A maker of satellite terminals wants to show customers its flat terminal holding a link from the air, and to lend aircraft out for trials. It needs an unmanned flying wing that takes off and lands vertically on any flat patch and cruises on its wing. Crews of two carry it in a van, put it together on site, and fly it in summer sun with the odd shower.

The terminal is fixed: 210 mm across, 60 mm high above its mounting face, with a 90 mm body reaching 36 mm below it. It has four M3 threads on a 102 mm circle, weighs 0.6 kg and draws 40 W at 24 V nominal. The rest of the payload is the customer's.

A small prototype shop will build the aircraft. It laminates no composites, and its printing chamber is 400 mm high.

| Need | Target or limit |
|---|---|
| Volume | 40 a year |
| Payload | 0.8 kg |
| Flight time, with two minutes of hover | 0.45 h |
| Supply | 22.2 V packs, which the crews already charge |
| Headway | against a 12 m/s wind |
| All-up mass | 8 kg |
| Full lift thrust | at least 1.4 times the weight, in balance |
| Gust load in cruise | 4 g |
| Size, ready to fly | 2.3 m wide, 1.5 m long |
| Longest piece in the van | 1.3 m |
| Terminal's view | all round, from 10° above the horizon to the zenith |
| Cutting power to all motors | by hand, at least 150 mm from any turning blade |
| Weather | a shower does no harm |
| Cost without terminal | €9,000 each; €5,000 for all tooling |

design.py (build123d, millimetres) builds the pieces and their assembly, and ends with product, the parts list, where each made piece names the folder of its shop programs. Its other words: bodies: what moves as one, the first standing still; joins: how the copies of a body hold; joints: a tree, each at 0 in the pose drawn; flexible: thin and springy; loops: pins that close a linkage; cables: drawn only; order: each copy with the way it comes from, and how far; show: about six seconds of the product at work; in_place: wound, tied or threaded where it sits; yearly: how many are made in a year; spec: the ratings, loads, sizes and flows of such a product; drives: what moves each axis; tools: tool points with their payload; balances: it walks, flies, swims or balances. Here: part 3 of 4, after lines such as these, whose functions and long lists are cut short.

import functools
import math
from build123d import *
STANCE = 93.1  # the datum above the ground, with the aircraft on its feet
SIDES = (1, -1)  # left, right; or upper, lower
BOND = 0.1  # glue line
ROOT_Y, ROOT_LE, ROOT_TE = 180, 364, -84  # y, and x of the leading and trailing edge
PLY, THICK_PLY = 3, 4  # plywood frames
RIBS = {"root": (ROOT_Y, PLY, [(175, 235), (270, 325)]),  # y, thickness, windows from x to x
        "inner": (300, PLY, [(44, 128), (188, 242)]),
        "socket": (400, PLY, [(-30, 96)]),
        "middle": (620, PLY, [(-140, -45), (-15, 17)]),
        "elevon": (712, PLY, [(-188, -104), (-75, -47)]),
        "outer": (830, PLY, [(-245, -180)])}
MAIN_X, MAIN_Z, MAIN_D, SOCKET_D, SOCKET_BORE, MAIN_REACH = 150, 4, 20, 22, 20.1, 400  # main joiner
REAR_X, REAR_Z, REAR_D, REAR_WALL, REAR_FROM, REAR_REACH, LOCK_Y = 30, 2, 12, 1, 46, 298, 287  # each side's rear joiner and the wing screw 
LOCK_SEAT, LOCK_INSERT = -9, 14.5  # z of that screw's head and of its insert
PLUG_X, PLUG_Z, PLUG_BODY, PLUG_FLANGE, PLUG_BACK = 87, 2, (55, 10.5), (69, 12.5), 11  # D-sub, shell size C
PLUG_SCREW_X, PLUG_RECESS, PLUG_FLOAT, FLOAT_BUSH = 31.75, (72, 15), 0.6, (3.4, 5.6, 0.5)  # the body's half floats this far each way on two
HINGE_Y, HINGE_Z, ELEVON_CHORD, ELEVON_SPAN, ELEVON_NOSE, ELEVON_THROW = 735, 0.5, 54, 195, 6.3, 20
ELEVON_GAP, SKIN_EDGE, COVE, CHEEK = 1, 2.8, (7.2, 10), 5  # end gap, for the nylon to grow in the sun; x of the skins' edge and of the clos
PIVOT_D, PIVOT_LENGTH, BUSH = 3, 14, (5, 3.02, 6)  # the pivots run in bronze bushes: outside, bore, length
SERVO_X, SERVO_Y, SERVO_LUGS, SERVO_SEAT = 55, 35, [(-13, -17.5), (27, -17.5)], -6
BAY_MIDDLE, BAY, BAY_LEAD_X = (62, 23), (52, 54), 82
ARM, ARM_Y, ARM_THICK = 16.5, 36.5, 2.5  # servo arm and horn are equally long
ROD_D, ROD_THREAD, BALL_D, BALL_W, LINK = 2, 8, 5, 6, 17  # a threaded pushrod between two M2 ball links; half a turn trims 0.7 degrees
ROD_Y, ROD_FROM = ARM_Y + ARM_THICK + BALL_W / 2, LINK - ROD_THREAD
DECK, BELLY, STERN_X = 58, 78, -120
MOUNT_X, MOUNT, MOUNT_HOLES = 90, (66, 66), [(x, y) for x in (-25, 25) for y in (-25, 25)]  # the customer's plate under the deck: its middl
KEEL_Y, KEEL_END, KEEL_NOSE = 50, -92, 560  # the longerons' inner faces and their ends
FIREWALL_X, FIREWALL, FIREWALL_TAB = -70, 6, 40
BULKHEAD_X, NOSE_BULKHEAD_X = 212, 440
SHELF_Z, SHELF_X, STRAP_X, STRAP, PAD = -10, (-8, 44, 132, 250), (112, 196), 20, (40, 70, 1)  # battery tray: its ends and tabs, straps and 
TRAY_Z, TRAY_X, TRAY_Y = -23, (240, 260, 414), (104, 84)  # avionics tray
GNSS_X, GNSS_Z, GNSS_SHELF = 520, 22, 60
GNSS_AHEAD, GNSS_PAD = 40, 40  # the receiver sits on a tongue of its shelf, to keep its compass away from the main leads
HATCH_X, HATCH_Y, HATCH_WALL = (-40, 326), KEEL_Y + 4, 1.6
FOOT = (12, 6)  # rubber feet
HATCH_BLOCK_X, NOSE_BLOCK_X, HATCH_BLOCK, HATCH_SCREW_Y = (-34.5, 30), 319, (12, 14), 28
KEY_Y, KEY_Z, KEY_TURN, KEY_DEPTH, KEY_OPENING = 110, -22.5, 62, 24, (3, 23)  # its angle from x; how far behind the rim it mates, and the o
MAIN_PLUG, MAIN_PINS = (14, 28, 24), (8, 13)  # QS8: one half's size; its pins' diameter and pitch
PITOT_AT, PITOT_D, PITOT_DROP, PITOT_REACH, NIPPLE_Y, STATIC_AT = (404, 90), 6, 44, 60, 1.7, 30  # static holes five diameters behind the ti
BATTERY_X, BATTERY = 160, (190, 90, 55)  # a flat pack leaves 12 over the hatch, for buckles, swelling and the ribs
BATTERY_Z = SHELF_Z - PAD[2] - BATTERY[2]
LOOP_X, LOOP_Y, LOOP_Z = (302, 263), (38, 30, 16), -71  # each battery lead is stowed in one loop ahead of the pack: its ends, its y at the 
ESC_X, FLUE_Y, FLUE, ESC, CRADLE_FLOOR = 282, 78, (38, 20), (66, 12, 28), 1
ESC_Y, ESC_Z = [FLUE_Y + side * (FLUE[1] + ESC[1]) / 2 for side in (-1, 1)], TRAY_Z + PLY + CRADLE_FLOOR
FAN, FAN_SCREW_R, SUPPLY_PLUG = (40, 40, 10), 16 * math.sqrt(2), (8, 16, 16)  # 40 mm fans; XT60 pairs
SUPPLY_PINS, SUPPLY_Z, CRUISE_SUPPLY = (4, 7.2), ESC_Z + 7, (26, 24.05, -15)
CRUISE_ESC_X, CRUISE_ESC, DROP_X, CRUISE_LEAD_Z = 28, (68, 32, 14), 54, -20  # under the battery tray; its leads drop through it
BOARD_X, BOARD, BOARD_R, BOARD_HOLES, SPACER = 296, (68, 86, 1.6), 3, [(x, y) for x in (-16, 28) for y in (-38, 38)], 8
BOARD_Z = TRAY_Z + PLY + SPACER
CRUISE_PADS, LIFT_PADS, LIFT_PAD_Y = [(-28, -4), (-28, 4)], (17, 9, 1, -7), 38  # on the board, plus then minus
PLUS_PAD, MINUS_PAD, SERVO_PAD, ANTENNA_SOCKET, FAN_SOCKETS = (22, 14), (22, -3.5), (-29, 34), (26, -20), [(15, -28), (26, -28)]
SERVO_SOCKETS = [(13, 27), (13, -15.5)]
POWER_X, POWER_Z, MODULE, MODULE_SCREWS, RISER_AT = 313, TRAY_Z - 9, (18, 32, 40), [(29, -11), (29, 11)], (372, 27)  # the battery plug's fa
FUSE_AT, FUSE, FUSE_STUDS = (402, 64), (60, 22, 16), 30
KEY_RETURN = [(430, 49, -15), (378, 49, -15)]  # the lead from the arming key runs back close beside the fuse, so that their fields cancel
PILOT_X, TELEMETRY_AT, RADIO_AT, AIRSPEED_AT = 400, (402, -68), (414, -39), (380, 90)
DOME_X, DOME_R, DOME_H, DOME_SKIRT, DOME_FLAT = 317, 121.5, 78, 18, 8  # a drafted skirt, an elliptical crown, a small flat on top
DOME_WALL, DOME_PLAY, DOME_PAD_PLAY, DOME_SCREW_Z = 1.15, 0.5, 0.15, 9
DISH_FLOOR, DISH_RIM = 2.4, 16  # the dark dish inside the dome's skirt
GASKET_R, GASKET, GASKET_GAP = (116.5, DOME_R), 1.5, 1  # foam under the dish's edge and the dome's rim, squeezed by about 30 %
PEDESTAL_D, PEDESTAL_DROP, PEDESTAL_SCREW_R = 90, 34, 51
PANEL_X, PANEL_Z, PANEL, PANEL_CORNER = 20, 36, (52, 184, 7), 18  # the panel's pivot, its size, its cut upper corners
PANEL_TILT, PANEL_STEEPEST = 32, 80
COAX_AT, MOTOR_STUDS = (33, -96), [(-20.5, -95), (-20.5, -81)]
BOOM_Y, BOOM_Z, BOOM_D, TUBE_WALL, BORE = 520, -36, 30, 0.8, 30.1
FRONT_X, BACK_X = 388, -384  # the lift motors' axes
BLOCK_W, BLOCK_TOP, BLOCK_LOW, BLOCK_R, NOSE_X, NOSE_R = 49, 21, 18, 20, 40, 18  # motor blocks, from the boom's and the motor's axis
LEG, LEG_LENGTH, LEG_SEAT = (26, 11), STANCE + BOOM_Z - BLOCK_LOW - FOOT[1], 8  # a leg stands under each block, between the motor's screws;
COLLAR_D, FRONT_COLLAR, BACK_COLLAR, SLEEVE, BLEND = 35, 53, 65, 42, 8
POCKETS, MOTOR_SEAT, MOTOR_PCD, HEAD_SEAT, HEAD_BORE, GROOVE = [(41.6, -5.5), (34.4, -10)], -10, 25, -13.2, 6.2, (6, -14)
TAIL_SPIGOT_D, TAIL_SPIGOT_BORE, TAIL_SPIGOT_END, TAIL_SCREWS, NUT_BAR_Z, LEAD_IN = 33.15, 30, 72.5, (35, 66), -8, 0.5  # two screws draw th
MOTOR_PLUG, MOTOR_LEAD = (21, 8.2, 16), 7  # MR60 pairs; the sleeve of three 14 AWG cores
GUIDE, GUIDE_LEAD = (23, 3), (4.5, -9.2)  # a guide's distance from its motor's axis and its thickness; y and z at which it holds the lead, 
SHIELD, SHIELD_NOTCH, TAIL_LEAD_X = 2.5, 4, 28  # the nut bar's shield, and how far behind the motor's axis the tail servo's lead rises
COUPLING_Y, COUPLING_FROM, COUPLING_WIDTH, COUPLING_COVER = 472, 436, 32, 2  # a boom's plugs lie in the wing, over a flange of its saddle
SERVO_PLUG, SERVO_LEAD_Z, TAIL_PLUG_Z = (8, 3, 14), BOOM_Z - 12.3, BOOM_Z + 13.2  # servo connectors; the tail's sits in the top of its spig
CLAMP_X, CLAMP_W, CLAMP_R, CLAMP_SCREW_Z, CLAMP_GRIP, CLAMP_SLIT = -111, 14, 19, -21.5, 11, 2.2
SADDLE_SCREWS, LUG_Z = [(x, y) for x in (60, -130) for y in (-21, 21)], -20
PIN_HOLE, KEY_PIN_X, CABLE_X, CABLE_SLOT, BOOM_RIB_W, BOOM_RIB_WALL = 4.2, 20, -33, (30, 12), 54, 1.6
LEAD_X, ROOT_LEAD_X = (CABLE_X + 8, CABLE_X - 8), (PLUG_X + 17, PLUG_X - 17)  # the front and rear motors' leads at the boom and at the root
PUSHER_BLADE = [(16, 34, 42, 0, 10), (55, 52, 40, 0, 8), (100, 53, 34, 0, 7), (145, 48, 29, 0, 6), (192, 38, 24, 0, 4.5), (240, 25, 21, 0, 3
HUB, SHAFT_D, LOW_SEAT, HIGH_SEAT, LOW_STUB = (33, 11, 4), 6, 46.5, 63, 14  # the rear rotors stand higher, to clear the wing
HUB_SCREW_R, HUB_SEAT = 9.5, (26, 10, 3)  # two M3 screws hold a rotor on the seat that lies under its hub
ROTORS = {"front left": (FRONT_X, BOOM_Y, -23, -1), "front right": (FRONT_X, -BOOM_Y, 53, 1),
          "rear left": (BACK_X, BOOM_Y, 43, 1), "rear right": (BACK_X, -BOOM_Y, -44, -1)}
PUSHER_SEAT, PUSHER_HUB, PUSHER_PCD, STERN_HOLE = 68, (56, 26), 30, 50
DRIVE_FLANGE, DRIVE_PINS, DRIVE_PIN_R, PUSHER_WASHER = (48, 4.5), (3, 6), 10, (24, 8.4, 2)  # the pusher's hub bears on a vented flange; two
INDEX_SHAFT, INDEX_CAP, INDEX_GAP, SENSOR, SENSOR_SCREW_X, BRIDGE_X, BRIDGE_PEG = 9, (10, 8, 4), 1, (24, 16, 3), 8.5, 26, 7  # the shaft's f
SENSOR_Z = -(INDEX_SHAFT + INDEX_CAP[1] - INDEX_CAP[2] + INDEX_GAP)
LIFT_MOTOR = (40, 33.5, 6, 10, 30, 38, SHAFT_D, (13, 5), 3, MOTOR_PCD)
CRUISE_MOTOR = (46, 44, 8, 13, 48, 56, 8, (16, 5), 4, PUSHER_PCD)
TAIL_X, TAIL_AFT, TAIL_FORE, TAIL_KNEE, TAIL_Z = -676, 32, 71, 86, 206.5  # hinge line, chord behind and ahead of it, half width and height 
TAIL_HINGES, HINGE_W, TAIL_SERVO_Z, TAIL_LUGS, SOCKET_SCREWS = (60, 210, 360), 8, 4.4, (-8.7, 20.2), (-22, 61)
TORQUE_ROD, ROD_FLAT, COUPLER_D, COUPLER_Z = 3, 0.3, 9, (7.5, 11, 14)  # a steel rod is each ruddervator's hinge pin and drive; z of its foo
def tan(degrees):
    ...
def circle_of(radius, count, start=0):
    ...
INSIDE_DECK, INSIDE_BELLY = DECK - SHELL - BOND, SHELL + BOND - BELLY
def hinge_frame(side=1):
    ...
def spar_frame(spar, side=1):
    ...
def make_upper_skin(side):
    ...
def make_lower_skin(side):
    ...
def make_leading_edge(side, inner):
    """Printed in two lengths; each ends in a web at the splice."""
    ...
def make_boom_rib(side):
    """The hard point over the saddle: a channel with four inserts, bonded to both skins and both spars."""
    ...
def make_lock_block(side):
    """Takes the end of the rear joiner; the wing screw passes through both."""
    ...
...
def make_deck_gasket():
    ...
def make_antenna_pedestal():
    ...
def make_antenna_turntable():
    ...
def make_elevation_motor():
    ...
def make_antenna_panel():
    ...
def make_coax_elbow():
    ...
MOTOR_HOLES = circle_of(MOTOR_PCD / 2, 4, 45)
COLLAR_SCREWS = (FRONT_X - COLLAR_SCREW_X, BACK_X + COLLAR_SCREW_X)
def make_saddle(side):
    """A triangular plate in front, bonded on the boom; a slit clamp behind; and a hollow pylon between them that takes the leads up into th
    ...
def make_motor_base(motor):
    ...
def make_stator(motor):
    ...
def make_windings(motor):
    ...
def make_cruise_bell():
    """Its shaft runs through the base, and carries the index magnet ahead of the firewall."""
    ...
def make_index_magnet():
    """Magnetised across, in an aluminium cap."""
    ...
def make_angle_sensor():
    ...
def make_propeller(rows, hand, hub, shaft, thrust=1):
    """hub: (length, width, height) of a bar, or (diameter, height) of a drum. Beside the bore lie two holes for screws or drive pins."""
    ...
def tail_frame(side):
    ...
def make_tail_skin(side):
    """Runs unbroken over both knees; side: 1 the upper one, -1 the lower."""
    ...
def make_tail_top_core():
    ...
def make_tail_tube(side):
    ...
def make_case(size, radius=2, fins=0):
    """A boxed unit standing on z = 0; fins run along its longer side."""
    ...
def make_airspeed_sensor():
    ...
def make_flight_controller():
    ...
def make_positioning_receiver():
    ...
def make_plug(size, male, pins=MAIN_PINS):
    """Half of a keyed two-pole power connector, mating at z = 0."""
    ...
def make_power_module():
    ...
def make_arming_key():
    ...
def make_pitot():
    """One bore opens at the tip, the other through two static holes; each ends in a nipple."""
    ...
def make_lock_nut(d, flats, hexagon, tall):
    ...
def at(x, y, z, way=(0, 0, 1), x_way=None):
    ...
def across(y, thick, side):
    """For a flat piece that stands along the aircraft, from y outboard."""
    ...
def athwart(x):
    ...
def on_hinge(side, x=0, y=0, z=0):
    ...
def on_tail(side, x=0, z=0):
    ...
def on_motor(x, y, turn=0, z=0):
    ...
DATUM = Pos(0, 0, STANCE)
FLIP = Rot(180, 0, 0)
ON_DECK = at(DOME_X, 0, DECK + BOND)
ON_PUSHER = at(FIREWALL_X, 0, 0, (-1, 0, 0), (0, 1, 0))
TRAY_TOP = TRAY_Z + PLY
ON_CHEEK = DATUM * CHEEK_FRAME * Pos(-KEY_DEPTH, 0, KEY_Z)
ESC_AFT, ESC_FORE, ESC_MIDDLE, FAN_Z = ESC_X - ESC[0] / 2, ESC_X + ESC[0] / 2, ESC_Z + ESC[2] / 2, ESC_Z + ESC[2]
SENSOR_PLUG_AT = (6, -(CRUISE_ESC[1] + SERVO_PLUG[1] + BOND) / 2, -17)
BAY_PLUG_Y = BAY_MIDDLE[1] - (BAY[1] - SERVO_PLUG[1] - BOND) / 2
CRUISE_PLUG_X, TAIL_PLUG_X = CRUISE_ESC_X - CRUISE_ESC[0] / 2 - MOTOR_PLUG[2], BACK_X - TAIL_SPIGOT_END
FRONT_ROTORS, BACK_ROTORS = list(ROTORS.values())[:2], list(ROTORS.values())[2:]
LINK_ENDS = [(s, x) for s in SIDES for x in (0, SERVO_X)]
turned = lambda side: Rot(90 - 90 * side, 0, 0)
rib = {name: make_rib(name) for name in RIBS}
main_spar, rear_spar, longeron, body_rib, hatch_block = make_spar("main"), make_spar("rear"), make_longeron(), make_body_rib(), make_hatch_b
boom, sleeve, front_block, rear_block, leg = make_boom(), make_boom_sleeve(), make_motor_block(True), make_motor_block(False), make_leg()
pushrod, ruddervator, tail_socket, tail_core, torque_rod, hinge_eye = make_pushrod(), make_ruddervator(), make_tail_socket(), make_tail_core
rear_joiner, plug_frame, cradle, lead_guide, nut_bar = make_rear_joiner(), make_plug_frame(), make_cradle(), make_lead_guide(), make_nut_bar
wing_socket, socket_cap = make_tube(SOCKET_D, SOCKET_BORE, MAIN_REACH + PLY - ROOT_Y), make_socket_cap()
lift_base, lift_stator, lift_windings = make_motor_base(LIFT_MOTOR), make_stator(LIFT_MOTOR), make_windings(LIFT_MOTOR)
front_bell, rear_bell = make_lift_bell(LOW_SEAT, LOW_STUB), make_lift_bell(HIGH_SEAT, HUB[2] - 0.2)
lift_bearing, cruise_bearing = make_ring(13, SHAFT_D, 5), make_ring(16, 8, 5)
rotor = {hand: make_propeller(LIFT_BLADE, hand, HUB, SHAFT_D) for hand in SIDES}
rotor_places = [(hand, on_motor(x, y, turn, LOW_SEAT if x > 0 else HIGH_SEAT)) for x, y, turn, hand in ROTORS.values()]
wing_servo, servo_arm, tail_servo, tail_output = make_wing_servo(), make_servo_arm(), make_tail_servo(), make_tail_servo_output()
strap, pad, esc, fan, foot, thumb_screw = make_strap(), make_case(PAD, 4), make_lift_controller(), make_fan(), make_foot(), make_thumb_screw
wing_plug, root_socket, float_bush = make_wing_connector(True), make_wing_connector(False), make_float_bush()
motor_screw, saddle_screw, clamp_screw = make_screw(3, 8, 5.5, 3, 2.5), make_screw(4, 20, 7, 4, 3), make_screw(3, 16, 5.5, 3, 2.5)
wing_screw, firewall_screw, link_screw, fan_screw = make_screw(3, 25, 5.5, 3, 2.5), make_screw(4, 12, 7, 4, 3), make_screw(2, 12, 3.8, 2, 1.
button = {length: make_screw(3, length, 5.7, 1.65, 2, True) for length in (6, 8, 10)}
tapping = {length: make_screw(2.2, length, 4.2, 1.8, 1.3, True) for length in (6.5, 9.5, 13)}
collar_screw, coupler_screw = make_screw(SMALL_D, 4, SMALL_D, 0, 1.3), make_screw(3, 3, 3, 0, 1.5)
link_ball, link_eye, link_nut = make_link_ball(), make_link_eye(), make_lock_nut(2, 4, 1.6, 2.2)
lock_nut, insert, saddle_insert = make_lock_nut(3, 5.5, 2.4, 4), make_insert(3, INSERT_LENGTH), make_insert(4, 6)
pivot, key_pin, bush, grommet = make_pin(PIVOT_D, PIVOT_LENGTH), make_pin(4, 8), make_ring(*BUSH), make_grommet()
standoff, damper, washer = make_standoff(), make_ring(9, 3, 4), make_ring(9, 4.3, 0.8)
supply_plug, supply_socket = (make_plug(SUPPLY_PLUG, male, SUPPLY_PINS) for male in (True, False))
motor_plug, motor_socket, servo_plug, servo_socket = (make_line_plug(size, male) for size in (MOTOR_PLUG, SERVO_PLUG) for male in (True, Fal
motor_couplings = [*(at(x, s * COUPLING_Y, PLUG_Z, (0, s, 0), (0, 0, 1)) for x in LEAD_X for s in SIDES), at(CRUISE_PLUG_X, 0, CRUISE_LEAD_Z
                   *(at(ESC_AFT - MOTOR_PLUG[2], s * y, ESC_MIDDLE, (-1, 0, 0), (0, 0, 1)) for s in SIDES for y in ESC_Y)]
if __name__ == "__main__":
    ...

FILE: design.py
    servo_couplings = [*(at(TAIL_PLUG_X, s * BOOM_Y, TAIL_PLUG_Z, (-1, 0, 0)) for s in SIDES), *(at(CABLE_X, s * COUPLING_Y, PLUG_Z, (0, s, 0), (0, 0, 1)) for s in SIDES),
                       *(on_hinge(s, BAY_MIDDLE[0], BAY_PLUG_Y) * Rot(0, -90, 0) for s in SIDES), at(*SENSOR_PLUG_AT, (-1, 0, 0), (0, 0, 1))]
    supply_couplings = [at(*place, (1, 0, 0), (0, 0, 1)) for place in [*((ESC_FORE + SUPPLY_PLUG[2], s * y, SUPPLY_Z) for s in SIDES for y in ESC_Y), CRUISE_SUPPLY]]
    body_roots, wing_roots = ([at(PLUG_X, s * ROOT_Y, PLUG_Z, (0, way * s, 0), (1, 0, 0)) for s in SIDES] for way in SIDES)
    plug_screws = [Pos(s * PLUG_SCREW_X, 0, -PLY) for s in SIDES]
    fans = [at(ESC_X, s * FLUE_Y, FAN_Z) for s in SIDES]
    pusher_top = PUSHER_SEAT + PUSHER_HUB[1]

    assembly = Compound(children=[
        DATUM * make_shell(-1),  # Lower shell-1
        DATUM * make_shell(1),  # Upper shell-1
        DATUM * make_seam_strip(),  # Seam strip-1
        *[across(KEEL_Y, PLY, s) * longeron for s in SIDES],  # Longeron
        *[across(ROOT_Y - PLY, PLY, s) * body_rib for s in SIDES],  # Body rib
        athwart(BULKHEAD_X) * make_main_bulkhead(),  # Main bulkhead-1
        athwart(NOSE_BULKHEAD_X) * make_nose_bulkhead(),  # Nose bulkhead-1
        athwart(FIREWALL_X) * make_firewall(),  # Firewall-1
        athwart(STERN_X) * make_stern_former(),  # Stern former-1
        at(0, 0, SHELF_Z) * make_battery_tray(),  # Battery tray-1
        at(0, 0, TRAY_Z) * make_avionics_tray(),  # Avionics tray-1
        at(GNSS_X, 0, GNSS_Z) * make_receiver_shelf(),  # Receiver shelf-1
        at(MAIN_X, 0, MAIN_Z) * make_tube(SOCKET_D, SOCKET_BORE, 2 * ROOT_Y),  # Body socket-1
        at(MAIN_X, 0, MAIN_Z) * make_tube(MAIN_D, MAIN_D - 2, 2 * MAIN_REACH - 1),  # Main joiner-1
        *[at(REAR_X, 0, REAR_Z) * turned(s) * rear_joiner for s in SIDES],  # Rear joiner
        *[at(x, 0, INSIDE_BELLY) * hatch_block for x in HATCH_BLOCK_X],  # Hatch block
        DATUM * make_nose_hatch_block(),  # Nose hatch block-1
        *[at(x, y, INSIDE_BELLY) * FLIP * insert for x, y in HATCH_HOLES],  # Hatch insert
        DATUM * make_hatch(),  # Hatch-1
        *[at(x, y, -BELLY - BOND - HATCH_WALL) * FLIP * thumb_screw for x, y in HATCH_HOLES],  # Hatch screw

        *[at(x, 0, SHELF_Z - PAD[2]) * pad for x in STRAP_X],  # Non-slip pad
        at(BATTERY_X, 0, BATTERY_Z) * make_case(BATTERY, 5),  # Battery-1
        *[at(x, 0, 0) * strap for x in STRAP_X],  # Battery strap
        at(POWER_X, 0, POWER_Z, (1, 0, 0), (0, 0, 1)) * make_plug(MAIN_PLUG, False),  # Battery plug-1
        at(POWER_X, 0, POWER_Z, (-1, 0, 0), (0, 0, -1)) * make_power_module(),  # Power module-1
        *[at(POWER_X + x, y, TRAY_TOP) * button[6] for x, y in MODULE_SCREWS],  # Module screw
        at(*FUSE_AT, TRAY_TOP) * make_case(FUSE, 6),  # Main fuse-1
        DATUM * make_key_holder(),  # Key holder-1
        ON_CHEEK * Rot(0, 90, 0) * make_plug(MAIN_PLUG, False),  # Arming socket-1
        ON_CHEEK * Rot(0, -90, 0) * make_arming_key(),  # Arming key-1
        at(BOARD_X, 0, BOARD_Z) * make_power_board(),  # Power board-1
        *[at(BOARD_X + x, y, TRAY_TOP) * standoff for x, y in BOARD_HOLES],  # Board standoff
        *[at(BOARD_X + x, y, TRAY_Z) * FLIP * button[6] for x, y in BOARD_HOLES],  # Standoff screw
        *[at(BOARD_X + x, y, BOARD_Z + BOARD[2]) * button[6] for x, y in BOARD_HOLES],  # Board screw
        *[at(ESC_X, s * FLUE_Y, TRAY_TOP) * cradle for s in SIDES],  # Cradle
        *[at(ESC_X, s * y, ESC_Z) * Rot(0, 0, 180 * (s * y > s * FLUE_Y)) * esc for s in SIDES for y in ESC_Y],  # Lift controller
        *[place * Rot(0, 0, 45) * fan for place in fans],  # Fan
        *[place * Pos(s * FAN_SCREW_R, 0, FAN[2]) * fan_screw for place in fans for s in SIDES],  # Fan screw
        *[place * supply_plug for place in supply_couplings],  # Supply plug
        *[place * Rot(0, 180, 0) * supply_socket for place in supply_couplings],  # Supply socket
        at(CRUISE_ESC_X, 0, SHELF_Z) * FLIP * make_case(CRUISE_ESC, 2, 7),  # Cruise controller-1
        *[at(PILOT_X + a * 21, b * 14, TRAY_TOP) * damper for a in SIDES for b in SIDES],  # Damper
        at(PILOT_X, 0, TRAY_TOP + 4) * make_flight_controller(),  # Flight controller-1
        at(*TELEMETRY_AT, TRAY_TOP) * make_case((53, 28, 11)),  # Telemetry radio-1
        at(*RADIO_AT, TRAY_TOP) * make_case((33, 23, 10)),  # Radio receiver-1
        at(*AIRSPEED_AT, TRAY_TOP) * make_airspeed_sensor(),  # Airspeed sensor-1
        at(*PITOT_AT, TRAY_TOP) * make_pitot(),  # Pitot tube-1
        at(GNSS_X + GNSS_AHEAD, 0, GNSS_Z + PLY) * make_positioning_receiver(),  # Positioning receiver-1
        *[place * plug_frame for place in body_roots + wing_roots],  # Plug frame
        *[place * root_socket for place in body_roots],  # Root socket
        *[place * screw * Pos(0, 0, BOND / 2) * float_bush for place in body_roots for screw in plug_screws],  # Float bush
        *[place * screw * Pos(0, 0, BOND / 2 + FLOAT_BUSH[2]) * tapping[6.5] for place in body_roots for screw in plug_screws],  # Root socket screw
        *[place * motor_socket for place in motor_couplings],  # Motor socket
        *[place * FLIP * motor_plug for place in motor_couplings],  # Motor plug
        *[place * servo_socket for place in servo_couplings],  # Servo socket
        *[place * FLIP * servo_plug for place in servo_couplings],  # Servo plug

        at(DOME_X, 0, INSIDE_DECK) * make_deck_ring(),  # Deck ring-1
        *[at(DOME_X + x, y, INSIDE_DECK) * insert for x, y in DECK_HOLES],  # Deck insert
        at(MOUNT_X, 0, INSIDE_DECK) * make_customer_plate(),  # Customer plate-1
        *[at(MOUNT_X + x, y, INSIDE_DECK) * insert for x, y in MOUNT_HOLES],  # Customer insert
        ON_DECK * Pos(0, 0, GASKET_GAP - GASKET) * make_deck_gasket(),  # Deck gasket-1
        ON_DECK * make_payload_deck(),  # Payload deck-1
        *[ON_DECK * Pos(x, y, DISH_FLOOR) * button[8] for x, y in DECK_HOLES],  # Deck screw
        ON_DECK * make_antenna_pedestal(),  # Antenna pedestal-1
        ON_DECK * make_antenna_turntable(),  # Antenna turntable-1
        ON_DECK * make_elevation_motor(),  # Elevation motor-1
        ON_DECK * Pos(PANEL_X, 0, PANEL_Z) * Rot(0, PANEL_TILT, 0) * make_antenna_panel(),  # Antenna panel-1
        ON_DECK * Pos(*COAX_AT, 9) * make_coax_elbow(),  # Coax elbow-1
        *[ON_DECK * Pos(x, y) * FLIP * button[6] for x, y in circle_of(PEDESTAL_SCREW_R, 4, 45)],  # Antenna screw
        ON_DECK * make_dome(),  # Dome-1
        *[ON_DECK * place * insert for place in dome_screw_places(DOME_WALL + DOME_PAD_PLAY)],  # Dome insert
        *[ON_DECK * place * button[6] for place in dome_screw_places(-0.05)],  # Dome screw

        ON_PUSHER * make_motor_base(CRUISE_MOTOR),  # Cruise motor base-1
        ON_PUSHER * make_stator(CRUISE_MOTOR),  # Cruise stator-1
        ON_PUSHER * make_windings(CRUISE_MOTOR),  # Cruise windings-1
        *[ON_PUSHER * Pos(0, 0, z) * cruise_bearing for z in (2, CRUISE_MOTOR[4] - 1)],  # Cruise bearing
        ON_PUSHER * make_cruise_bell(),  # Cruise bell-1

        ON_PUSHER * make_index_magnet(),  # Index magnet-1
        ON_PUSHER * make_sensor_bridge(),  # Sensor bridge-1
        ON_PUSHER * Pos(0, 0, SENSOR_Z) * FLIP * make_angle_sensor(),  # Angle sensor-1
        *[ON_PUSHER * Pos(s * SENSOR_SCREW_X, 0, SENSOR_Z - SENSOR[2]) * FLIP * tapping[9.5] for s in SIDES],  # Sensor screw
        *[athwart(FIREWALL_X + FIREWALL) * Pos(x, y) * washer for x, y in circle_of(PUSHER_PCD / 2, 4, 45)],  # Firewall washer
        *[athwart(FIREWALL_X + FIREWALL + 0.8) * Pos(x, y) * firewall_screw for x, y in circle_of(PUSHER_PCD / 2, 4, 45)],  # Firewall screw
        ON_PUSHER * Pos(0, 0, PUSHER_SEAT) * make_propeller(PUSHER_BLADE, 1, PUSHER_HUB, 8, -1),  # Pusher propeller-1
        ON_PUSHER * Pos(0, 0, pusher_top) * make_ring(*PUSHER_WASHER),  # Pusher washer-1
        ON_PUSHER * Pos(0, 0, pusher_top + PUSHER_WASHER[2]) * make_lock_nut(8, 13, 6.8, 9.2),  # Pusher nut-1

        DATUM * make_upper_skin(1),  # Left upper skin-1
        DATUM * make_upper_skin(-1),  # Right upper skin-1
        DATUM * make_lower_skin(1),  # Left lower skin-1
        DATUM * make_lower_skin(-1),  # Right lower skin-1
        DATUM * make_leading_edge(1, True),  # Left inner nose-1
        DATUM * make_leading_edge(-1, True),  # Right inner nose-1
        DATUM * make_leading_edge(1, False),  # Left outer nose-1
        DATUM * make_leading_edge(-1, False),  # Right outer nose-1
        *[DATUM * spar_frame("main", s) * main_spar for s in SIDES],  # Main spar
        *[DATUM * spar_frame("rear", s) * rear_spar for s in SIDES],  # Rear spar
        *[across(*RIBS["root"][:2], s) * rib["root"] for s in SIDES],  # Root rib
        *[across(*RIBS["inner"][:2], s) * rib["inner"] for s in SIDES],  # Inner rib
        *[across(*RIBS["socket"][:2], s) * rib["socket"] for s in SIDES],  # Socket rib
        *[across(*RIBS["middle"][:2], s) * rib["middle"] for s in SIDES],  # Middle rib
        *[across(*RIBS["elevon"][:2], s) * rib["elevon"] for s in SIDES],  # Elevon rib
        *[across(*RIBS["outer"][:2], s) * rib["outer"] for s in SIDES],  # Outer rib
        *[at(MAIN_X, s * (ROOT_Y + MAIN_REACH + PLY) / 2, MAIN_Z) * wing_socket for s in SIDES],  # Wing socket
        *[across(MAIN_REACH, PLY, s) * Pos(MAIN_X, MAIN_Z) * socket_cap for s in SIDES],  # Socket cap
        *[place * wing_plug for place in wing_roots],  # Wing plug
        *[place * screw * tapping[6.5] for place in wing_roots for screw in plug_screws],  # Wing plug screw
        DATUM * make_boom_rib(1),  # Left boom rib-1
        DATUM * make_boom_rib(-1),  # Right boom rib-1
        *[at(x, s * BOOM_Y + y, 0) * saddle_insert for s in SIDES for x, y in SADDLE_SCREWS],  # Saddle insert
        DATUM * make_lock_block(1),  # Left lock block-1
        DATUM * make_lock_block(-1),  # Right lock block-1
        *[at(REAR_X, s * LOCK_Y, LOCK_INSERT) * insert for s in SIDES],  # Lock insert
        *[at(REAR_X, s * LOCK_Y, LOCK_SEAT) * FLIP * wing_screw for s in SIDES],  # Wing screw
        DATUM * make_winglet(1),  # Left winglet-1
        DATUM * make_winglet(-1),  # Right winglet-1
        on_hinge(1) * make_elevon_spar(1),  # Left elevon spar-1
        on_hinge(-1) * make_elevon_spar(-1),  # Right elevon spar-1
        on_hinge(1) * make_elevon(1),  # Left elevon-1
        on_hinge(-1) * make_elevon(-1),  # Right elevon-1
        *[on_hinge(s, 0, y) * Rot(-90 * s, 0, 0) * pivot for s in SIDES for y in (-ELEVON_GAP - CHEEK, ELEVON_SPAN + ELEVON_GAP + CHEEK - PIVOT_LENGTH)],  # Elevon pivot
        *[on_hinge(s, 0, y) * Rot(-90 * s, 0, 0) * bush for s in SIDES for y in BUSH_Y],  # Elevon bush
        on_hinge(1) * make_servo_frame(1),  # Left servo frame-1
        on_hinge(-1) * make_servo_frame(-1),  # Right servo frame-1
        on_hinge(1) * make_servo_cover(1),  # Left servo cover-1
        on_hinge(-1) * make_servo_cover(-1),  # Right servo cover-1
        *[on_hinge(s, SERVO_X, SERVO_Y) * turned(s) * wing_servo for s in SIDES],  # Wing servo
        *[on_hinge(s, SERVO_X, SERVO_Y) * Rot(0, 0, 90 - 90 * s) * servo_arm for s in SIDES],  # Servo arm
        *[on_hinge(s, x, y, SERVO_SEAT) * FLIP * tapping[13] for s in SIDES for x, y in SERVO_SCREWS],  # Servo screw
        *[on_hinge(s, 0, ROD_Y, -ARM) * turned(s) * pushrod for s in SIDES],  # Pushrod
        *[on_hinge(s, x, ROD_Y, -ARM) * Rot(0, 0, 180 * (x > 0)) * link_eye for s, x in LINK_ENDS],  # Link eye
        *[on_hinge(s, x, ROD_Y, -ARM) * link_ball for s, x in LINK_ENDS],  # Link ball
        *[on_hinge(s, x, ROD_Y + BALL_W / 2, -ARM) * Rot(-90 * s, 0, 0) * link_screw for s, x in LINK_ENDS],  # Link screw
        *[on_hinge(s, x, ARM_Y, -ARM) * Rot(90 * s, 0, 0) * link_nut for s, x in LINK_ENDS],  # Link nut

        at(0, BOOM_Y, BOOM_Z) * make_saddle(1),  # Left saddle-1
        at(0, -BOOM_Y, BOOM_Z) * make_saddle(-1),  # Right saddle-1
        *[at(x, s * BOOM_Y + y, LUG_Z) * FLIP * saddle_screw for s in SIDES for x, y in SADDLE_SCREWS],  # Saddle screw
        *[at(CLAMP_X, s * (BOOM_Y + CLAMP_GRIP / 2), BOOM_Z + CLAMP_SCREW_Z, (0, s, 0)) * clamp_screw for s in SIDES],  # Clamp screw
        *[at(CLAMP_X, s * (BOOM_Y - CLAMP_GRIP / 2), BOOM_Z + CLAMP_SCREW_Z, (0, -s, 0), (1, 0, 0)) * lock_nut for s in SIDES],  # Clamp nut
        *[at(KEY_PIN_X, s * BOOM_Y, BOOM_Z + BOOM_D / 2 - 2.5) * key_pin for s in SIDES],  # Boom pin
        *[at(CABLE_X, s * BOOM_Y, BOOM_Z + BOOM_D / 2 - 3.5) * grommet for s in SIDES],  # Boom grommet
        *[at(0, s * BOOM_Y, BOOM_Z) * boom for s in SIDES],  # Boom
        *[at(BACK_X + BACK_COLLAR, s * BOOM_Y, BOOM_Z, (1, 0, 0)) * sleeve for s in SIDES],  # Boom sleeve
        *[at(FRONT_X, s * BOOM_Y, BOOM_Z) * front_block for s in SIDES],  # Front motor block
        *[at(BACK_X, s * BOOM_Y, BOOM_Z) * rear_block for s in SIDES],  # Rear motor block
        *[at(x, y, BOOM_Z - BLOCK_LOW) * leg for x, y, _, _ in ROTORS.values()],  # Leg
        *[at(x, y, BOOM_Z - BLOCK_LOW - LEG_SEAT) * FLIP * firewall_screw for x, y, _, _ in ROTORS.values()],  # Leg screw
        *[at(x, y, FOOT[1] - STANCE) * foot for x, y, _, _ in ROTORS.values()],  # Foot
        *[at(x, s * BOOM_Y, BOOM_Z + COLLAR_D / 2) * collar_screw for x in COLLAR_SCREWS for s in SIDES],  # Collar screw
        *[at(x, y, BOOM_Z) * Rot(0, 0, 180 * (x > 0)) * lead_guide for x, y, _, _ in ROTORS.values()],  # Lead guide
        *[at(BACK_X, s * BOOM_Y, BOOM_Z) * nut_bar for s in SIDES],  # Nut bar
        *[at(BACK_X - x, s * BOOM_Y, BOOM_Z + NUT_BAR_Z) * insert for s in SIDES for x in TAIL_SCREWS],  # Tail insert
        *[on_motor(x, y) * lift_base for x, y, _, _ in ROTORS.values()],  # Lift motor base
        *[on_motor(x, y) * lift_stator for x, y, _, _ in ROTORS.values()],  # Lift stator
        *[on_motor(x, y) * lift_windings for x, y, _, _ in ROTORS.values()],  # Lift windings
        *[on_motor(x, y, 0, z) * lift_bearing for x, y, _, _ in ROTORS.values() for z in (2, LIFT_MOTOR[4] - 1)],  # Lift bearing
        *[on_motor(x, y, turn) * front_bell for x, y, turn, _ in FRONT_ROTORS],  # Front bell
        *[on_motor(x, y, turn) * rear_bell for x, y, turn, _ in BACK_ROTORS],  # Rear bell
        *[at(x + a, y + b, BOOM_Z + HEAD_SEAT) * FLIP * motor_screw for x, y, _, _ in ROTORS.values() for a, b in MOTOR_HOLES],  # Motor screw
        *[place * rotor[hand] for hand, place in rotor_places if hand > 0],  # Anticlockwise rotor
        *[place * rotor[hand] for hand, place in rotor_places if hand < 0],  # Clockwise rotor
        *[place * Pos(s * HUB_SCREW_R, 0, HUB[2]) * button[8] for _, place in rotor_places for s in SIDES],  # Rotor screw

        at(TAIL_X, 0, TAIL_Z) * make_tail_skin(1),  # Upper tail skin-1
        at(TAIL_X, 0, TAIL_Z) * make_tail_skin(-1),  # Lower tail skin-1
        *[on_tail(s) * Pos(0, PLY / 2) * Rot(90, 0, 0) * tail_core for s in SIDES],  # Tail core
        at(TAIL_X, 0, TAIL_Z - PLY / 2) * make_tail_top_core(),  # Tail top core-1
        *[on_tail(s) * ruddervator for s in SIDES],  # Ruddervator
        *[on_tail(s) * torque_rod for s in SIDES],  # Torque rod
        *[on_tail(s, 0, z) * hinge_eye for s in SIDES for z in TAIL_HINGES],  # Hinge eye
        *[on_tail(s) * tail_socket for s in SIDES],  # Tail socket
        *[on_tail(s, 0, TAIL_SERVO_Z) * tail_servo for s in SIDES],  # Tail servo
        *[on_tail(s, 0, TAIL_SERVO_Z) * tail_output for s in SIDES],  # Tail servo output
        *[on_tail(s, 0, COUPLER_Z[1]) * Pos(0, TORQUE_ROD / 2 - ROD_FLAT + 3) * Rot(-90, 0, 0) * coupler_screw for s in SIDES],  # Coupler screw
        *[on_tail(s, x, TAIL_SERVO_Z - 4) * FLIP * tapping[6.5] for s in SIDES for x in TAIL_LUGS],  # Tail servo screw
        on_tail(1) * make_tail_tube(1),  # Left tail tube-1
        on_tail(-1) * make_tail_tube(-1),  # Right tail tube-1
        *[at(TAIL_X + x, s * BOOM_Y, BOOM_Z - COLLAR_D / 2) * FLIP * tapping[6.5] for s in SIDES for x in SOCKET_SCREWS],  # Socket screw
        *[at(BACK_X - x, s * BOOM_Y, BOOM_Z - COLLAR_D / 2) * FLIP * button[10] for s in SIDES for x in TAIL_SCREWS],  # Tail screw
    ])


# ---------------------------------------------------------------- electrics
# 22.2 V, 75 A in hover, 120 A in transition, 201 A with all five motors at their peak: battery (6 cells, 14 Ah, 350 A) > battery plug > power module > 150 A fuse > arming key > power board, on 8 AWG.
#   The live half of each pair is the shrouded female one, with the anti-spark resistor. The radio stops the motors through the flight controller; pulling the arming key cuts all five, and the antenna.
# Power board > supply socket and plug > four lift controllers (60 A; 39 A drawn at most) and the cruise controller (80 A, set to 45 A), on 12 AWG pairs.
#   Lift controller > motor socket and plug > root socket > wing plug > motor socket and plug in the wing > saddle and boom > lift motor; cruise controller > motor socket and plug > cruise motor.
#   The lift motors are sensorless and are braked by their controllers; each controller has a signal lead to the flight controller.
#   The angle sensor (5 V from the cruise controller, through a servo plug) reads the pusher's index magnet. The controller turns the blades level and holds them; the landing waits for that.
#   The second sensor on its board has its own 5 V and lead from the flight controller, which parks the blades in short bursts if the first fails.
#   A motor's three 14 AWG cores are drawn as their one sleeve, and a signal lead's pair as one cable
# 7.4 V, 2 x 5 A: power module, ahead of fuse and key > the power board's two fused step-down converters > root sockets > each side's wing servo and tail servo (3.3 A with both stalled).
#   So the surfaces work with the motors dead, and a fault on one side leaves the other. Their signals come from the flight controller.
# 22.2 V, 3 A, fused: power board > two fans and the antenna pedestal, which drives its own two axes through a slip ring; a data lead goes to the flight controller.
# 5.2 V, 3 A: power module > flight controller > positioning receiver, airspeed sensor, telemetry radio, radio receiver and second angle sensor.
#   Beside their supply, two cores carry the module's voltage and current readings, the telemetry radio's TX and RX, and the positioning receiver's CAN pair.


def lead(d, colour, *corners):
    """A cable along straight runs, with bends of a little over three diameters' radius."""
    points = [Vector(p) + Vector(0, 0, STANCE) for p in corners]
    through = [(points[0], (points[1] - points[0]).normalized())]
    for a, b, c in zip(points, points[1:], points[2:]):
        come, go = (b - a).normalized(), (c - b).normalized()
        turn = come.get_angle(go)
        reach = max(3.25 * d * tan(turn / 2), d)
        through += [(b - come * reach, come), (b + go * reach, go)]
    through.append((points[-1], (points[-1] - points[-2]).normalized()))
    through = [(p, way) for k, (p, way) in enumerate(through) if k == 0 or (p - through[k - 1][0]).length > 0.01]
    return {"d": d, "finish": f"{colour} rubber", "through": [["frame", [round(v, 2) for v in p], [round(v, 3) for v in way]] for p, way in through]}


def cores(d, colours, *corners):
    """Thin cores that run side by side."""
    shifts = (Vector(1, 1, 1) * 0.72 * d * (k - (len(colours) - 1) / 2) for k in range(len(colours)))
    return [lead(d, colour, *(Vector(p) + shift for p in corners)) for colour, shift in zip(colours, shifts)]


POWER, SIGNAL, DATA = ("black", "red"), ("black", "red", "orange"), ("black", "red", "orange", "white")


def side_leads(s):
    """From the power board and the flight controller out through one wing and its boom."""
    y, pad_z, lane_z, pilot_top, supply = s * BOOM_Y, BOARD_Z + BOARD[2], 22, TRAY_TOP + 20, ESC_FORE + 2 * SUPPLY_PLUG[2]
    socket, plug = (s * (ROOT_Y - way * (PLY + PLUG_BACK)) for way in SIDES)
    rail, fan = ((BOARD_X + x, across) for x, across in (SERVO_SOCKETS[s < 0], FAN_SOCKETS[s < 0]))
    hinge = lambda a, b: (hinge_frame(s) * Pos(a, s * b, 0)).position
    tail = lambda x: (tail_frame(s) * Pos(x, 0, -9.5)).position
    poles = [(s * (esc_y + way * SUPPLY_PINS[1] / 2), colour) for esc_y in ESC_Y for way, colour in ((-1, "red"), (1, "black"))]
    leads = [lead(3.5, colour, (BOARD_X + x, s * LIFT_PAD_Y, pad_z), (BOARD_X + x, s * LIFT_PAD_Y, 12), (supply + 12, end, 12), (supply + 12, end, SUPPLY_Z), (supply, end, SUPPLY_Z))
             for x, (end, colour) in zip(LIFT_PADS, poles)]
    for k, (esc_y, root_x, x, motor_x) in enumerate(zip(ESC_Y[::-1], ROOT_LEAD_X, LEAD_X, (FRONT_X, BACK_X))):
        lane, end, bight = s * esc_y, PILOT_X - 4 - 8 * k, s * (432 - 12 * k)  # the bight lets the plugs be drawn out of the wing
        guide, base = ((motor_x - math.copysign(away, motor_x), y - GUIDE_LEAD[0], BOOM_Z + GUIDE_LEAD[1]) for away in (FRONT_COLLAR, LIFT_MOTOR[1] / 2))
        leads += [lead(2, "white", (ESC_FORE, lane, 3), (supply + 21, lane, 3), (supply + 21, lane, lane_z), (end, lane, lane_z), (end, s * 10, lane_z), (end, s * 10, pilot_top)),
                  lead(MOTOR_LEAD, "black", (ESC_AFT - 2 * MOTOR_PLUG[2], lane, ESC_MIDDLE), (200, lane, ESC_MIDDLE), (172, lane, -12), (root_x, lane, -12), (root_x, s * 140, PLUG_Z), (root_x, socket, PLUG_Z)),
                  lead(MOTOR_LEAD, "black", (root_x, plug, PLUG_Z), (root_x, s * 274, PLUG_Z), (72 - 18 * k, bight, PLUG_Z), (x, bight, PLUG_Z), (x, s * (COUPLING_Y - MOTOR_PLUG[2]), PLUG_Z)),
                  lead(MOTOR_LEAD, "black", (x, s * (COUPLING_Y + MOTOR_PLUG[2]), PLUG_Z), (x, y, PLUG_Z), (x, y, BOOM_Z - 7.8), guide, base)]
    fold = [(x, y, TAIL_PLUG_Z - z) for x, z in ((-565, 1), (-565, 9), (-495, 9), (-495, 17), (-570, 17))]  # slack to draw the tail off
    return leads + [
        *cores(1.6, POWER, (*rail, pad_z + 10), (*rail, 8), (246, rail[1], 8), (226, s * 38, 22), (PLUG_X + 7, s * 38, 22), (PLUG_X + 7, s * 100, 14), (PLUG_X + 7, s * 150, PLUG_Z), (PLUG_X + 7, socket, PLUG_Z)),
        *cores(1.2, POWER, (ESC_X - 14, s * (FLUE_Y - 14), 17), (ESC_X - 14, s * 46, 17), (fan[0], fan[1] + s * 14, 17), (*fan, 17), (*fan, pad_z + 7)),
        *cores(1, SIGNAL, (PLUG_X, socket, PLUG_Z), (PLUG_X, s * 114, PLUG_Z), (PLUG_X, s * 114, lane_z), (PILOT_X + 4, s * 114, lane_z), (PILOT_X + 4, s * 10, lane_z), (PILOT_X + 4, s * 10, pilot_top)),
        *cores(1, SIGNAL, (PLUG_X - 4, plug, PLUG_Z), (PLUG_X - 4, s * 280, PLUG_Z), (63, s * 426, PLUG_Z), (CABLE_X + 11, s * 426, PLUG_Z), (CABLE_X, s * 437, PLUG_Z), (CABLE_X, s * (COUPLING_Y - SERVO_PLUG[2]), PLUG_Z)),
        *cores(1, SIGNAL, (CABLE_X, s * (COUPLING_Y + SERVO_PLUG[2]), PLUG_Z), (CABLE_X, y, PLUG_Z), (CABLE_X, y, SERVO_LEAD_Z),
               (BACK_X - TAIL_LEAD_X, y, SERVO_LEAD_Z), (BACK_X - TAIL_LEAD_X, y, TAIL_PLUG_Z - 1), (TAIL_PLUG_X + SERVO_PLUG[2], y, TAIL_PLUG_Z)),
        *cores(1, SIGNAL, (TAIL_PLUG_X - SERVO_PLUG[2], y, TAIL_PLUG_Z), *fold, tail(TAIL_FORE + 16), tail(17.5)),
        *cores(1, SIGNAL, (PLUG_X + 4, plug, PLUG_Z + 3), (PLUG_X + 4, s * 230, 8), (PLUG_X - 8, s * 280, 8), (-54, s * 442, 8), (-54, s * 552, 6),
               hinge(BAY_LEAD_X, -50), hinge(BAY_LEAD_X, BAY_PLUG_Y), hinge(BAY_MIDDLE[0] + SERVO_PLUG[2], BAY_PLUG_Y)),
        *cores(1, SIGNAL, hinge(BAY_MIDDLE[0] - SERVO_PLUG[2], BAY_PLUG_Y), hinge(SERVO_X - 13, BAY_PLUG_Y), hinge(SERVO_X - 13, 6), hinge(SERVO_X - 8, 6))]


def body_leads():
    pad_z, fuse_top, pilot_top, pilot_z = BOARD_Z + BOARD[2], TRAY_TOP + FUSE[2], TRAY_TOP + 20, TRAY_TOP + 8
    plus, minus, servo, antenna = ((BOARD_X + x, y) for x, y in (PLUS_PAD, MINUS_PAD, SERVO_PAD, ANTENNA_SOCKET))
    fuse_in, fuse_out = (FUSE_AT[0] - FUSE_STUDS / 2, FUSE_AT[1]), (FUSE_AT[0] + FUSE[0] / 2, FUSE_AT[1], pilot_z)
    key = lambda pole, behind, rise=0: (CHEEK_FRAME * Pos(-KEY_DEPTH - MAIN_PLUG[2] - behind, pole * MAIN_PINS[1] / 2, KEY_Z + rise)).position
    front, module, under, pilot_aft, plug = BATTERY_X + BATTERY[0] / 2, POWER_X + MODULE[2], DECK + BOND - PEDESTAL_DROP, PILOT_X - 27, POWER_X - MAIN_PLUG[2]
    (supply_x, supply_y, supply_z), sensor = CRUISE_SUPPLY, FIREWALL_X - SENSOR_Z + SENSOR[2]
    return [
        # The battery's leads are long enough to draw its plug and bring it out through the hatch.
        *(lead(6, colour, (front, s * LOOP_Y[0], POWER_Z), (LOOP_X[0], s * LOOP_Y[0], POWER_Z), (LOOP_X[0], s * LOOP_Y[1], LOOP_Z), (LOOP_X[1], s * LOOP_Y[2], LOOP_Z),
               (LOOP_X[1], s * MAIN_PINS[1] / 2, POWER_Z), (plug, s * MAIN_PINS[1] / 2, POWER_Z)) for colour, s in zip(POWER, SIDES)),
        lead(6, "black", (*minus, TRAY_Z), (*minus, BOARD_Z)),
        lead(6, "red", (module, 10, POWER_Z), (*RISER_AT, POWER_Z), (*RISER_AT, 16), (*fuse_in, 16), (*fuse_in, fuse_top)),
        lead(6, "red", fuse_out, key(1, 13, 7), key(1, 0)),
        lead(6, "red", key(-1, 0), key(-1, 14, 6), *KEY_RETURN, (*plus, 22), (*plus, pad_z)),
        lead(2, "red", (module, -9, POWER_Z), (module + 11, -9, POWER_Z), (module + 11, -9, 4), (BOARD_X + 4, 5, 4), (servo[0] + 14, servo[1], 4), (*servo, 4), (*servo, pad_z)),
        *(lead(3.5, colour, (BOARD_X + x, y, pad_z), (BOARD_X + x, y, 21), (DROP_X, end, 21), (DROP_X, end, supply_z), (supply_x + SUPPLY_PLUG[2], end, supply_z))
          for colour, (x, y), end in zip(("red", "black"), CRUISE_PADS, (supply_y - SUPPLY_PINS[1] / 2, supply_y + SUPPLY_PINS[1] / 2))),
        lead(MOTOR_LEAD, "black", (CRUISE_PLUG_X - MOTOR_PLUG[2], 0, CRUISE_LEAD_Z), (FIREWALL_X - 4, 0, CRUISE_LEAD_Z)),
        *cores(1, SIGNAL, (sensor, 0, -4), (sensor + 12, 0, -4), (-22, *SENSOR_PLUG_AT[1:]), (SENSOR_PLUG_AT[0] - SERVO_PLUG[2], *SENSOR_PLUG_AT[1:])),
        *cores(1, SIGNAL, (sensor, 0, 4), (sensor + 12, 0, 4), (0, 28, 28), (226, 28, 28), (266, 48, 22), (PILOT_X - 20, 48, 22), (PILOT_X - 20, 10, 22), (PILOT_X - 20, 10, pilot_top)),  # the second sensor's
        lead(2, "white", (DROP_X, -12, SHELF_Z), (DROP_X, -12, 28), (226, -28, 28), (266, -48, 22), (PILOT_X - 20, -48, 22), (PILOT_X - 20, -10, 22), (PILOT_X - 20, -10, pilot_top)),
        # The antenna's two leads have a bight each, to lift it off the deck.
        *cores(1.6, POWER, (*antenna, pad_z + 7), (*antenna, 13), (254, antenna[1], 13), (254, -33, 13), (DOME_X - 20, -33, 13), (DOME_X - 20, -33, under)),
        lead(2, "grey", (DOME_X + 18, -20, under), (DOME_X + 18, -20, 16.5), (DOME_X + 18, -90, 16.5), (DOME_X + 32, -90, 16.5), (DOME_X + 32, -15, 16.5), (DOME_X + 32, -15, pilot_z), (pilot_aft, -15, pilot_z)),
        *cores(1.2, DATA, (module, 0, POWER_Z), (module + 8, 0, POWER_Z), (module + 8, 0, pilot_z), (pilot_aft, 0, pilot_z)),
        *(core for colours, x, y in ((DATA, TELEMETRY_AT[0] - 18, TELEMETRY_AT[1] + 14), (SIGNAL, RADIO_AT[0], RADIO_AT[1] + 11.5)) for core in cores(1, colours, (x, y, pilot_z - 2), (x, -19.5, pilot_z - 2))),
        *cores(1, SIGNAL, (AIRSPEED_AT[0] + 7, AIRSPEED_AT[1] - 7, pilot_z), (AIRSPEED_AT[0] + 7, AIRSPEED_AT[1] - 7, -2), (PILOT_X + 12, 76, 14), (PILOT_X + 12, 10, 14), (PILOT_X + 12, 10, pilot_top)),
        *(lead(3, "white", (PITOT_AT[0], y, TRAY_TOP + 10), (PITOT_AT[0], y, 3), (AIRSPEED_AT[0], y, 3), (AIRSPEED_AT[0], y, TRAY_TOP + 12))
          for y in (PITOT_AT[1] - NIPPLE_Y, PITOT_AT[1] + NIPPLE_Y)),  # the hoses for total and static pressure
        *cores(1, DATA, (GNSS_X + GNSS_AHEAD - 25, 0, GNSS_Z + 7), (NOSE_BULKHEAD_X - 4, 0, GNSS_Z + 7), (NOSE_BULKHEAD_X - 4, 0, pilot_z), (PILOT_X + 27, 0, pilot_z))]


# ---------------------------------------------------------------- product

GREY, DARK, PALE = "#9d9d9d paint", "#303030 plastic", "#c3c6d4 paint"
HANDS = ("Left", "Right")


def copies(name, count, first=1):
    return [f"{name}-{k}" for k in range(first, first + count)]


def made(names, material, finish):
    return {name: {"folder": name.lower().replace(" ", "_"), "material": material, "finish": finish} for name in names}


def pairs(*names):
    return [f"{hand} {name}" for name in names for hand in HANDS]


def unit(name, material, finish, grams, threads=()):
    return {"bought": name, "material": material, "finish": finish, "grams": grams, **({"threads": list(threads)} if threads else {})}


def thread(male, d, pitch, x, y, z0, z1):
    return {"male": male, "d": d, "pitch": pitch, "from": [x, y, z0], "to": [x, y, z1]}


def tapped(d, pitch, start, end):
    return {"male": False, "d": d, "pitch": pitch, "from": list(start), "to": list(end)}


def put(names, way=(0, 0, 1), travel=60):
    return {"put": names if isinstance(names, list) else [names], "from": [round(v, 4) for v in way], "travel": travel}


def group(name, *steps):
    return {"group": name, "steps": list(steps)}


def point(place):
    return [round(v, 3) for v in place.position]


def way_of(place, way):
    return [round(v, 5) for v in (place * Pos(way)).position - place.position]


def motor_copies(k):
    return [f"Lift motor base-{k}", f"Lift stator-{k}", f"Lift windings-{k}", *copies("Lift bearing", 2, 2 * k - 1), BELLS[k - 1]]


def coupling(kind, n, way):
    """Two halves are mated in the hand, on their leads, and stowed together."""
    return group(f"{kind} coupling {n}", {"put": [f"{kind} socket-{n}"]}, put(f"{kind} plug-{n}", way, 12))


def wing_steps(k, s, hand):
    out, hinge, down, aft = (0, s, 0), way_of(on_hinge(s), (0, s, 0)), (0, 0, -1), way_of(on_hinge(s), (-1, 0, 0))
    back, inboard, ribs = [-v for v in hinge], (0, -s, 0), [f"{name.title()} rib-{k}" for name in RIBS]
    link = lambda n: [f"Link eye-{n}", f"Link ball-{n}"]
    return [
        group(f"{hand} boom rib", {"put": [f"{hand} boom rib-1"]}, put(copies("Saddle insert", 4, 4 * k - 3), travel=35)),
        group(f"{hand} lock", {"put": [f"{hand} lock block-1"]}, put(f"Lock insert-{k}", travel=20)),
        group(f"{hand} root rib", {"put": ribs[:1]}, put(f"Plug frame-{k + 2}", out, 15)),
        group(f"{hand} skeleton", {"put": [f"Main spar-{k}"]}, put(ribs[1:]), put(f"@{hand} boom rib"), put(f"Rear spar-{k}", down), put(f"Wing socket-{k}", inboard, 230),
              put(f"Socket cap-{k}", out, 6), put(f"@{hand} root rib", inboard, 20), *(put(f"{hand} {length} nose-1", FORWARD, 40) for length in ("inner", "outer"))),
        group(f"{hand} bushed elevon", {"put": [f"{hand} elevon-1"]}, put(f"Elevon bush-{2 * k - 1}", back, 10), put(f"Elevon bush-{2 * k}", hinge, 10)),
        group(f"{hand} elevon", {"put": [f"{hand} elevon spar-1"]}, put(f"@{hand} bushed elevon", aft), put(f"Elevon pivot-{2 * k - 1}", back, 20), put(f"Elevon pivot-{2 * k}", hinge, 20)),
        group(f"{hand} pushrod", {"put": [f"Pushrod-{k}"]}, put(link(2 * k - 1), aft, 12), put(link(2 * k), [-v for v in aft], 12)),
        coupling("Servo", k + 4, aft),
        group(f"{hand} wing", {"put": [f"{hand} lower skin-1"]}, put(f"@{hand} skeleton"), put(f"@{hand} lock"), put(f"{hand} servo frame-1"), put(f"@{hand} elevon"),
              put(f"{hand} winglet-1"), put(f"{hand} upper skin-1"), put(f"Wing plug-{k}", inboard, 20), put(copies("Wing plug screw", 2, 2 * k - 1), inboard, 12),
              put(f"@Servo coupling {k + 4}", down, 30), put([f"Wing servo-{k}", f"Servo arm-{k}"], down, 30),
              put(f"{hand} servo cover-1", down, 30), put(copies("Servo screw", 2, 2 * k - 1), down, 25), put(f"@{hand} pushrod", down, 15),
              put(copies("Link screw", 2, 2 * k - 1), hinge, 14), put(copies("Link nut", 2, 2 * k - 1), back, 6))]


def boom_steps(k, s, hand):
    down = (0, 0, -1)
    blocks = [group(f"{hand} {end} drive", {"put": [f"{end} motor block-{k}"]}, put(motor_copies(n)), put(copies("Motor screw", 4, 4 * n - 3), down, 20), put(f"Lead guide-{n}", collar, 45),
                    put(f"Leg-{n}", down, 20), put(f"Leg screw-{n}", down, 45), put(f"Foot-{n}", down, 10))
              for end, n, collar in (("Front", k, AFT), ("Rear", k + 2, FORWARD))]
    blocks.append(group(f"{hand} nut bar", {"put": [f"Nut bar-{k}"]}, put(copies("Tail insert", 2, 2 * k - 1), travel=10)))
    couplings = [("Motor", k), ("Servo", k + 2), ("Motor", k + 2)]
    return [*blocks, *(coupling(kind, n, (0, s, 0)) for kind, n in couplings), group(
        f"{hand} boom", {"put": [f"Boom-{k}"]}, put(f"{hand} saddle-1", (-1, 0, 0), 450), put([f"Boom pin-{k}", f"Boom grommet-{k}"], travel=20),
        put(f"Clamp screw-{k}", (0, s, 0), 25), put(f"Clamp nut-{k}", (0, -s, 0), 15), put(f"Boom sleeve-{k}", (-1, 0, 0), 90),
        put(f"@{hand} Front drive", (1, 0, 0)), put(f"@{hand} Rear drive", (-1, 0, 0)), put([f"Collar screw-{k}", f"Collar screw-{k + 2}"], travel=10), put(f"@{hand} nut bar", AFT, 55),
        *(put(f"Servo {half}-{k}", (-1, 0, 0), 20) for half in ("socket", "plug")), *(put(f"@{kind} coupling {n}", travel=25) for kind, n in couplings))]


def tail_steps(k, s, hand):
    root, over = way_of(on_tail(s), (0, 0, -1)), way_of(on_tail(s), (0, s, 0))
    socket = group(f"{hand} tail socket", {"put": [f"Tail socket-{k}"]}, put([f"Tail servo-{k}", f"Tail servo output-{k}"], root, 35),
                   put(copies("Tail servo screw", 2, 2 * k - 1), root, 30))
    core = [put(f"Tail core-{k}", over, 15), put(copies("Hinge eye", 3, 3 * k - 2), over, 15)]
    return socket, core, [put(f"Ruddervator-{k}", over, 20), put(f"Torque rod-{k}", root, 380), put(f"@{hand} tail socket", root, 40),
                          put(f"Coupler screw-{k}", way_of(on_tail(s), (0, 1, 0)), 20), put(f"{hand} tail tube-1", FORWARD, 120), put(copies("Socket screw", 2, 2 * k - 1), BELOW, 12)]

def wing_joins(k, hand):
    skins = [f"{hand} upper skin-1", f"{hand} lower skin-1"]
    ribs = [f"{name.title()} rib-{k}" for name in RIBS]
    noses = [f"{hand} inner nose-1", f"{hand} outer nose-1"]
    inside = [*ribs, *noses, f"Main spar-{k}", f"Rear spar-{k}", *(f"{hand} {name}-1" for name in ("boom rib", "lock block", "elevon spar", "servo frame", "winglet"))]
    glued = [skins, noses, *([piece, skin] for piece in inside for skin in skins), *([rib, noses[n > 2]] for n, rib in enumerate(ribs)),
             *([f"Main spar-{k}", piece] for piece in [*ribs[1:], f"{hand} boom rib-1"]), *([f"Rear spar-{k}", piece] for piece in [*ribs[1:5], f"{hand} boom rib-1"]),
             *([f"Wing socket-{k}", piece] for piece in [*ribs[:3], f"Main spar-{k}", f"Socket cap-{k}"]), [f"Plug frame-{k + 2}", ribs[0]], [f"{hand} lock block-1", ribs[1]],
             *([pin, f"{hand} elevon spar-1"] for pin in copies("Elevon pivot", 2, 2 * k - 1)), *([bush, f"{hand} elevon-1"] for bush in copies("Elevon bush", 2, 2 * k - 1)),
             [f"Lead guide-{k}", f"Front motor block-{k}"], *([piece, f"Rear motor block-{k}"] for piece in (f"Lead guide-{k + 2}", f"Nut bar-{k}")),
             *([f"Boom-{k}", f"{piece}-{k}"] for piece in ("Front motor block", "Rear motor block", "Boom sleeve")),
             *([f"{piece}-{k}", f"{hand} saddle-1"] for piece in ("Boom", "Boom pin", "Boom grommet")), [f"Torque rod-{k}", f"Ruddervator-{k}"],
             *([piece, skin] for piece in [f"Tail socket-{k}", f"Tail core-{k}", *copies("Hinge eye", 3, 3 * k - 2)] for skin in TAIL_SKINS)]
    glued += [*([socket, f"{hand} saddle-1"] for socket in (f"Motor socket-{k}", f"Motor socket-{k + 2}", f"Servo socket-{k + 2}")),
              [f"Servo socket-{k}", f"Rear motor block-{k}"], [f"Servo socket-{k + 4}", f"{hand} servo frame-1"]]
    pressed = [*([insert, f"{hand} boom rib-1"] for insert in copies("Saddle insert", 4, 4 * k - 3)), [f"Lock insert-{k}", f"{hand} lock block-1"],
               *([insert, f"Nut bar-{k}"] for insert in copies("Tail insert", 2, 2 * k - 1))]  # set hot
    return [*([*pair, "glue"] for pair in glued), *([*pair, "press"] for pair in pressed), [f"{hand} saddle-1", f"Boom-{k}", "clamp"]]


def body_joins():
    shells, longerons, ribs, bulkheads = ["Upper shell-1", "Lower shell-1"], copies("Longeron", 2), copies("Body rib", 2), ["Main bulkhead-1", "Nose bulkhead-1"]
    blocks = [*copies("Hatch block", 2), "Nose hatch block-1"]
    carried = [*bulkheads, "Firewall-1", "Battery tray-1", "Avionics tray-1", "Receiver shelf-1", "Body socket-1", *blocks]
    glued = [shells, *([piece, shell] for piece in [*longerons, *ribs, *bulkheads, "Stern former-1"] for shell in shells),
             *([piece, longeron] for piece in carried for longeron in longerons), *([rib, piece] for rib in ribs for piece in ("Body socket-1", bulkheads[0])),
             *zip(copies("Plug frame", 2), ribs), *zip(copies("Rear joiner", 2), ribs), *zip(copies("Rear joiner", 2), longerons),
             *(["Seam strip-1", shell] for shell in shells), *(["Tail top core-1", skin] for skin in TAIL_SKINS), *zip(copies("Foot", 4), copies("Leg", 4)),
             *zip(copies("Leg", 4), [*copies("Front motor block", 2), *copies("Rear motor block", 2)]),
             *([block, shells[1]] for block in [*blocks, "Key holder-1"]), ["Deck ring-1", shells[0]], ["Customer plate-1", shells[0]], ["Battery tray-1", bulkheads[0]],
             *([piece, "Avionics tray-1"] for piece in ["Pitot tube-1", *copies("Cradle", 2)]), ["Arming socket-1", "Key holder-1"], ["Deck gasket-1", "Payload deck-1"],
             ["Sensor bridge-1", "Firewall-1"], ["Index magnet-1", "Cruise bell-1"]]
    glued += [*zip(copies("Motor socket", 5, 5), CONTROLLERS[-1:] + CONTROLLERS[:-1]), *zip(copies("Supply plug", 5), CONTROLLERS), ["Servo socket-7", CONTROLLERS[-1]]]
    on_tray = ["Telemetry radio-1", "Radio receiver-1", "Airspeed sensor-1", "Main fuse-1", *copies("Damper", 4)]
    glued += [*([piece, "Avionics tray-1"] for piece in on_tray), *([damper, "Flight controller-1"] for damper in copies("Damper", 4)),
              *([controller, f"Cradle-{n // 2 + 1}"] for n, controller in enumerate(CONTROLLERS[:-1])),
              *([piece, "Battery tray-1"] for piece in ["Cruise controller-1", *copies("Non-slip pad", 2)]), ["Positioning receiver-1", "Receiver shelf-1"]]
    pressed = [*([insert, blocks[k // 2]] for k, insert in enumerate(copies("Hatch insert", 5))), *([insert, "Deck ring-1"] for insert in copies("Deck insert", 6)), *([insert, "Customer plate-1"] for insert in copies("Customer insert", 4)),
               *([insert, "Payload deck-1"] for insert in copies("Dome insert", 6)), ["Battery plug-1", "Power module-1"], ["Arming key-1", "Arming socket-1"],
               *(pair for kind, count in (("Motor", 9), ("Supply", 5), ("Servo", 7)) for pair in zip(copies(f"{kind} plug", count), copies(f"{kind} socket", count)))]
    tied = [[strap, piece] for strap in copies("Battery strap", 2) for piece in ("Battery-1", "Battery tray-1")]  # drawn tight through a buckle
    return [[*pair, how] for how, some in (("glue", glued), ("press", pressed), ("tie", tied)) for pair in some]


def locked_threads():
    each = lambda screws, holders, count: [(f"{screws}-{n + 1}", holders[n // count]) for n in range(count * len(holders))]
    blocks = [*copies("Front motor block", 2), *copies("Rear motor block", 2)]
    locked = [*each("Rotor screw", BELLS, 2), *each("Module screw", ["Power module-1"], 2), *each("Motor screw", copies("Lift motor base", 4), 4),
              *each("Firewall screw", ["Cruise motor base-1"], 4), *each("Collar screw", blocks, 1), *each("Leg screw", blocks, 1), *each("Tail screw", copies("Tail insert", 4), 1),
              *each("Saddle screw", copies("Saddle insert", 8), 1), *each("Wing screw", copies("Lock insert", 2), 1), *each("Coupler screw", copies("Tail servo output", 2), 1),
              *each("Standoff screw", copies("Board standoff", 4), 1), *each("Board screw", copies("Board standoff", 4), 1), *each("Antenna screw", ["Antenna pedestal-1"], 4),
              *(pair for name, count in (("Deck", 6), ("Dome", 6)) for pair in each(f"{name} screw", copies(f"{name} insert", count), 1))]
    return [[*pair, "glue"] for pair in locked]


def hinge(name, on, place, way, throw=None):
    return {"name": name, "type": "hinge", "on": on, "moves": name, "at": point(place), "axis": way_of(place, way), **({"range": throw} if throw else {})}


BELLS = [*copies("Front bell", 2), *copies("Rear bell", 2)]
BLADES = ["Clockwise rotor-1", "Anticlockwise rotor-1", "Anticlockwise rotor-2", "Clockwise rotor-2"]
CONTROLLERS, TAIL_SKINS = [*copies("Lift controller", 4), "Cruise controller-1"], ["Upper tail skin-1", "Lower tail skin-1"]
CRUISE_COPIES = ["Cruise motor base-1", "Cruise stator-1", "Cruise windings-1", *copies("Cruise bearing", 2), "Cruise bell-1"]
ANTENNA_COPIES = ["Antenna pedestal-1", "Antenna turntable-1", "Elevation motor-1", "Antenna panel-1", "Coax elbow-1"]
WINGS = list(zip((1, 2), SIDES, HANDS))
LIFT, CRUISE = "brushless outrunner motor 40 x 44, 340 rpm/V, 22.2 V 860 W", "brushless outrunner motor 46 x 64 with through shaft and drive flange, 220 rpm/V, 22.2 V 1000 W"
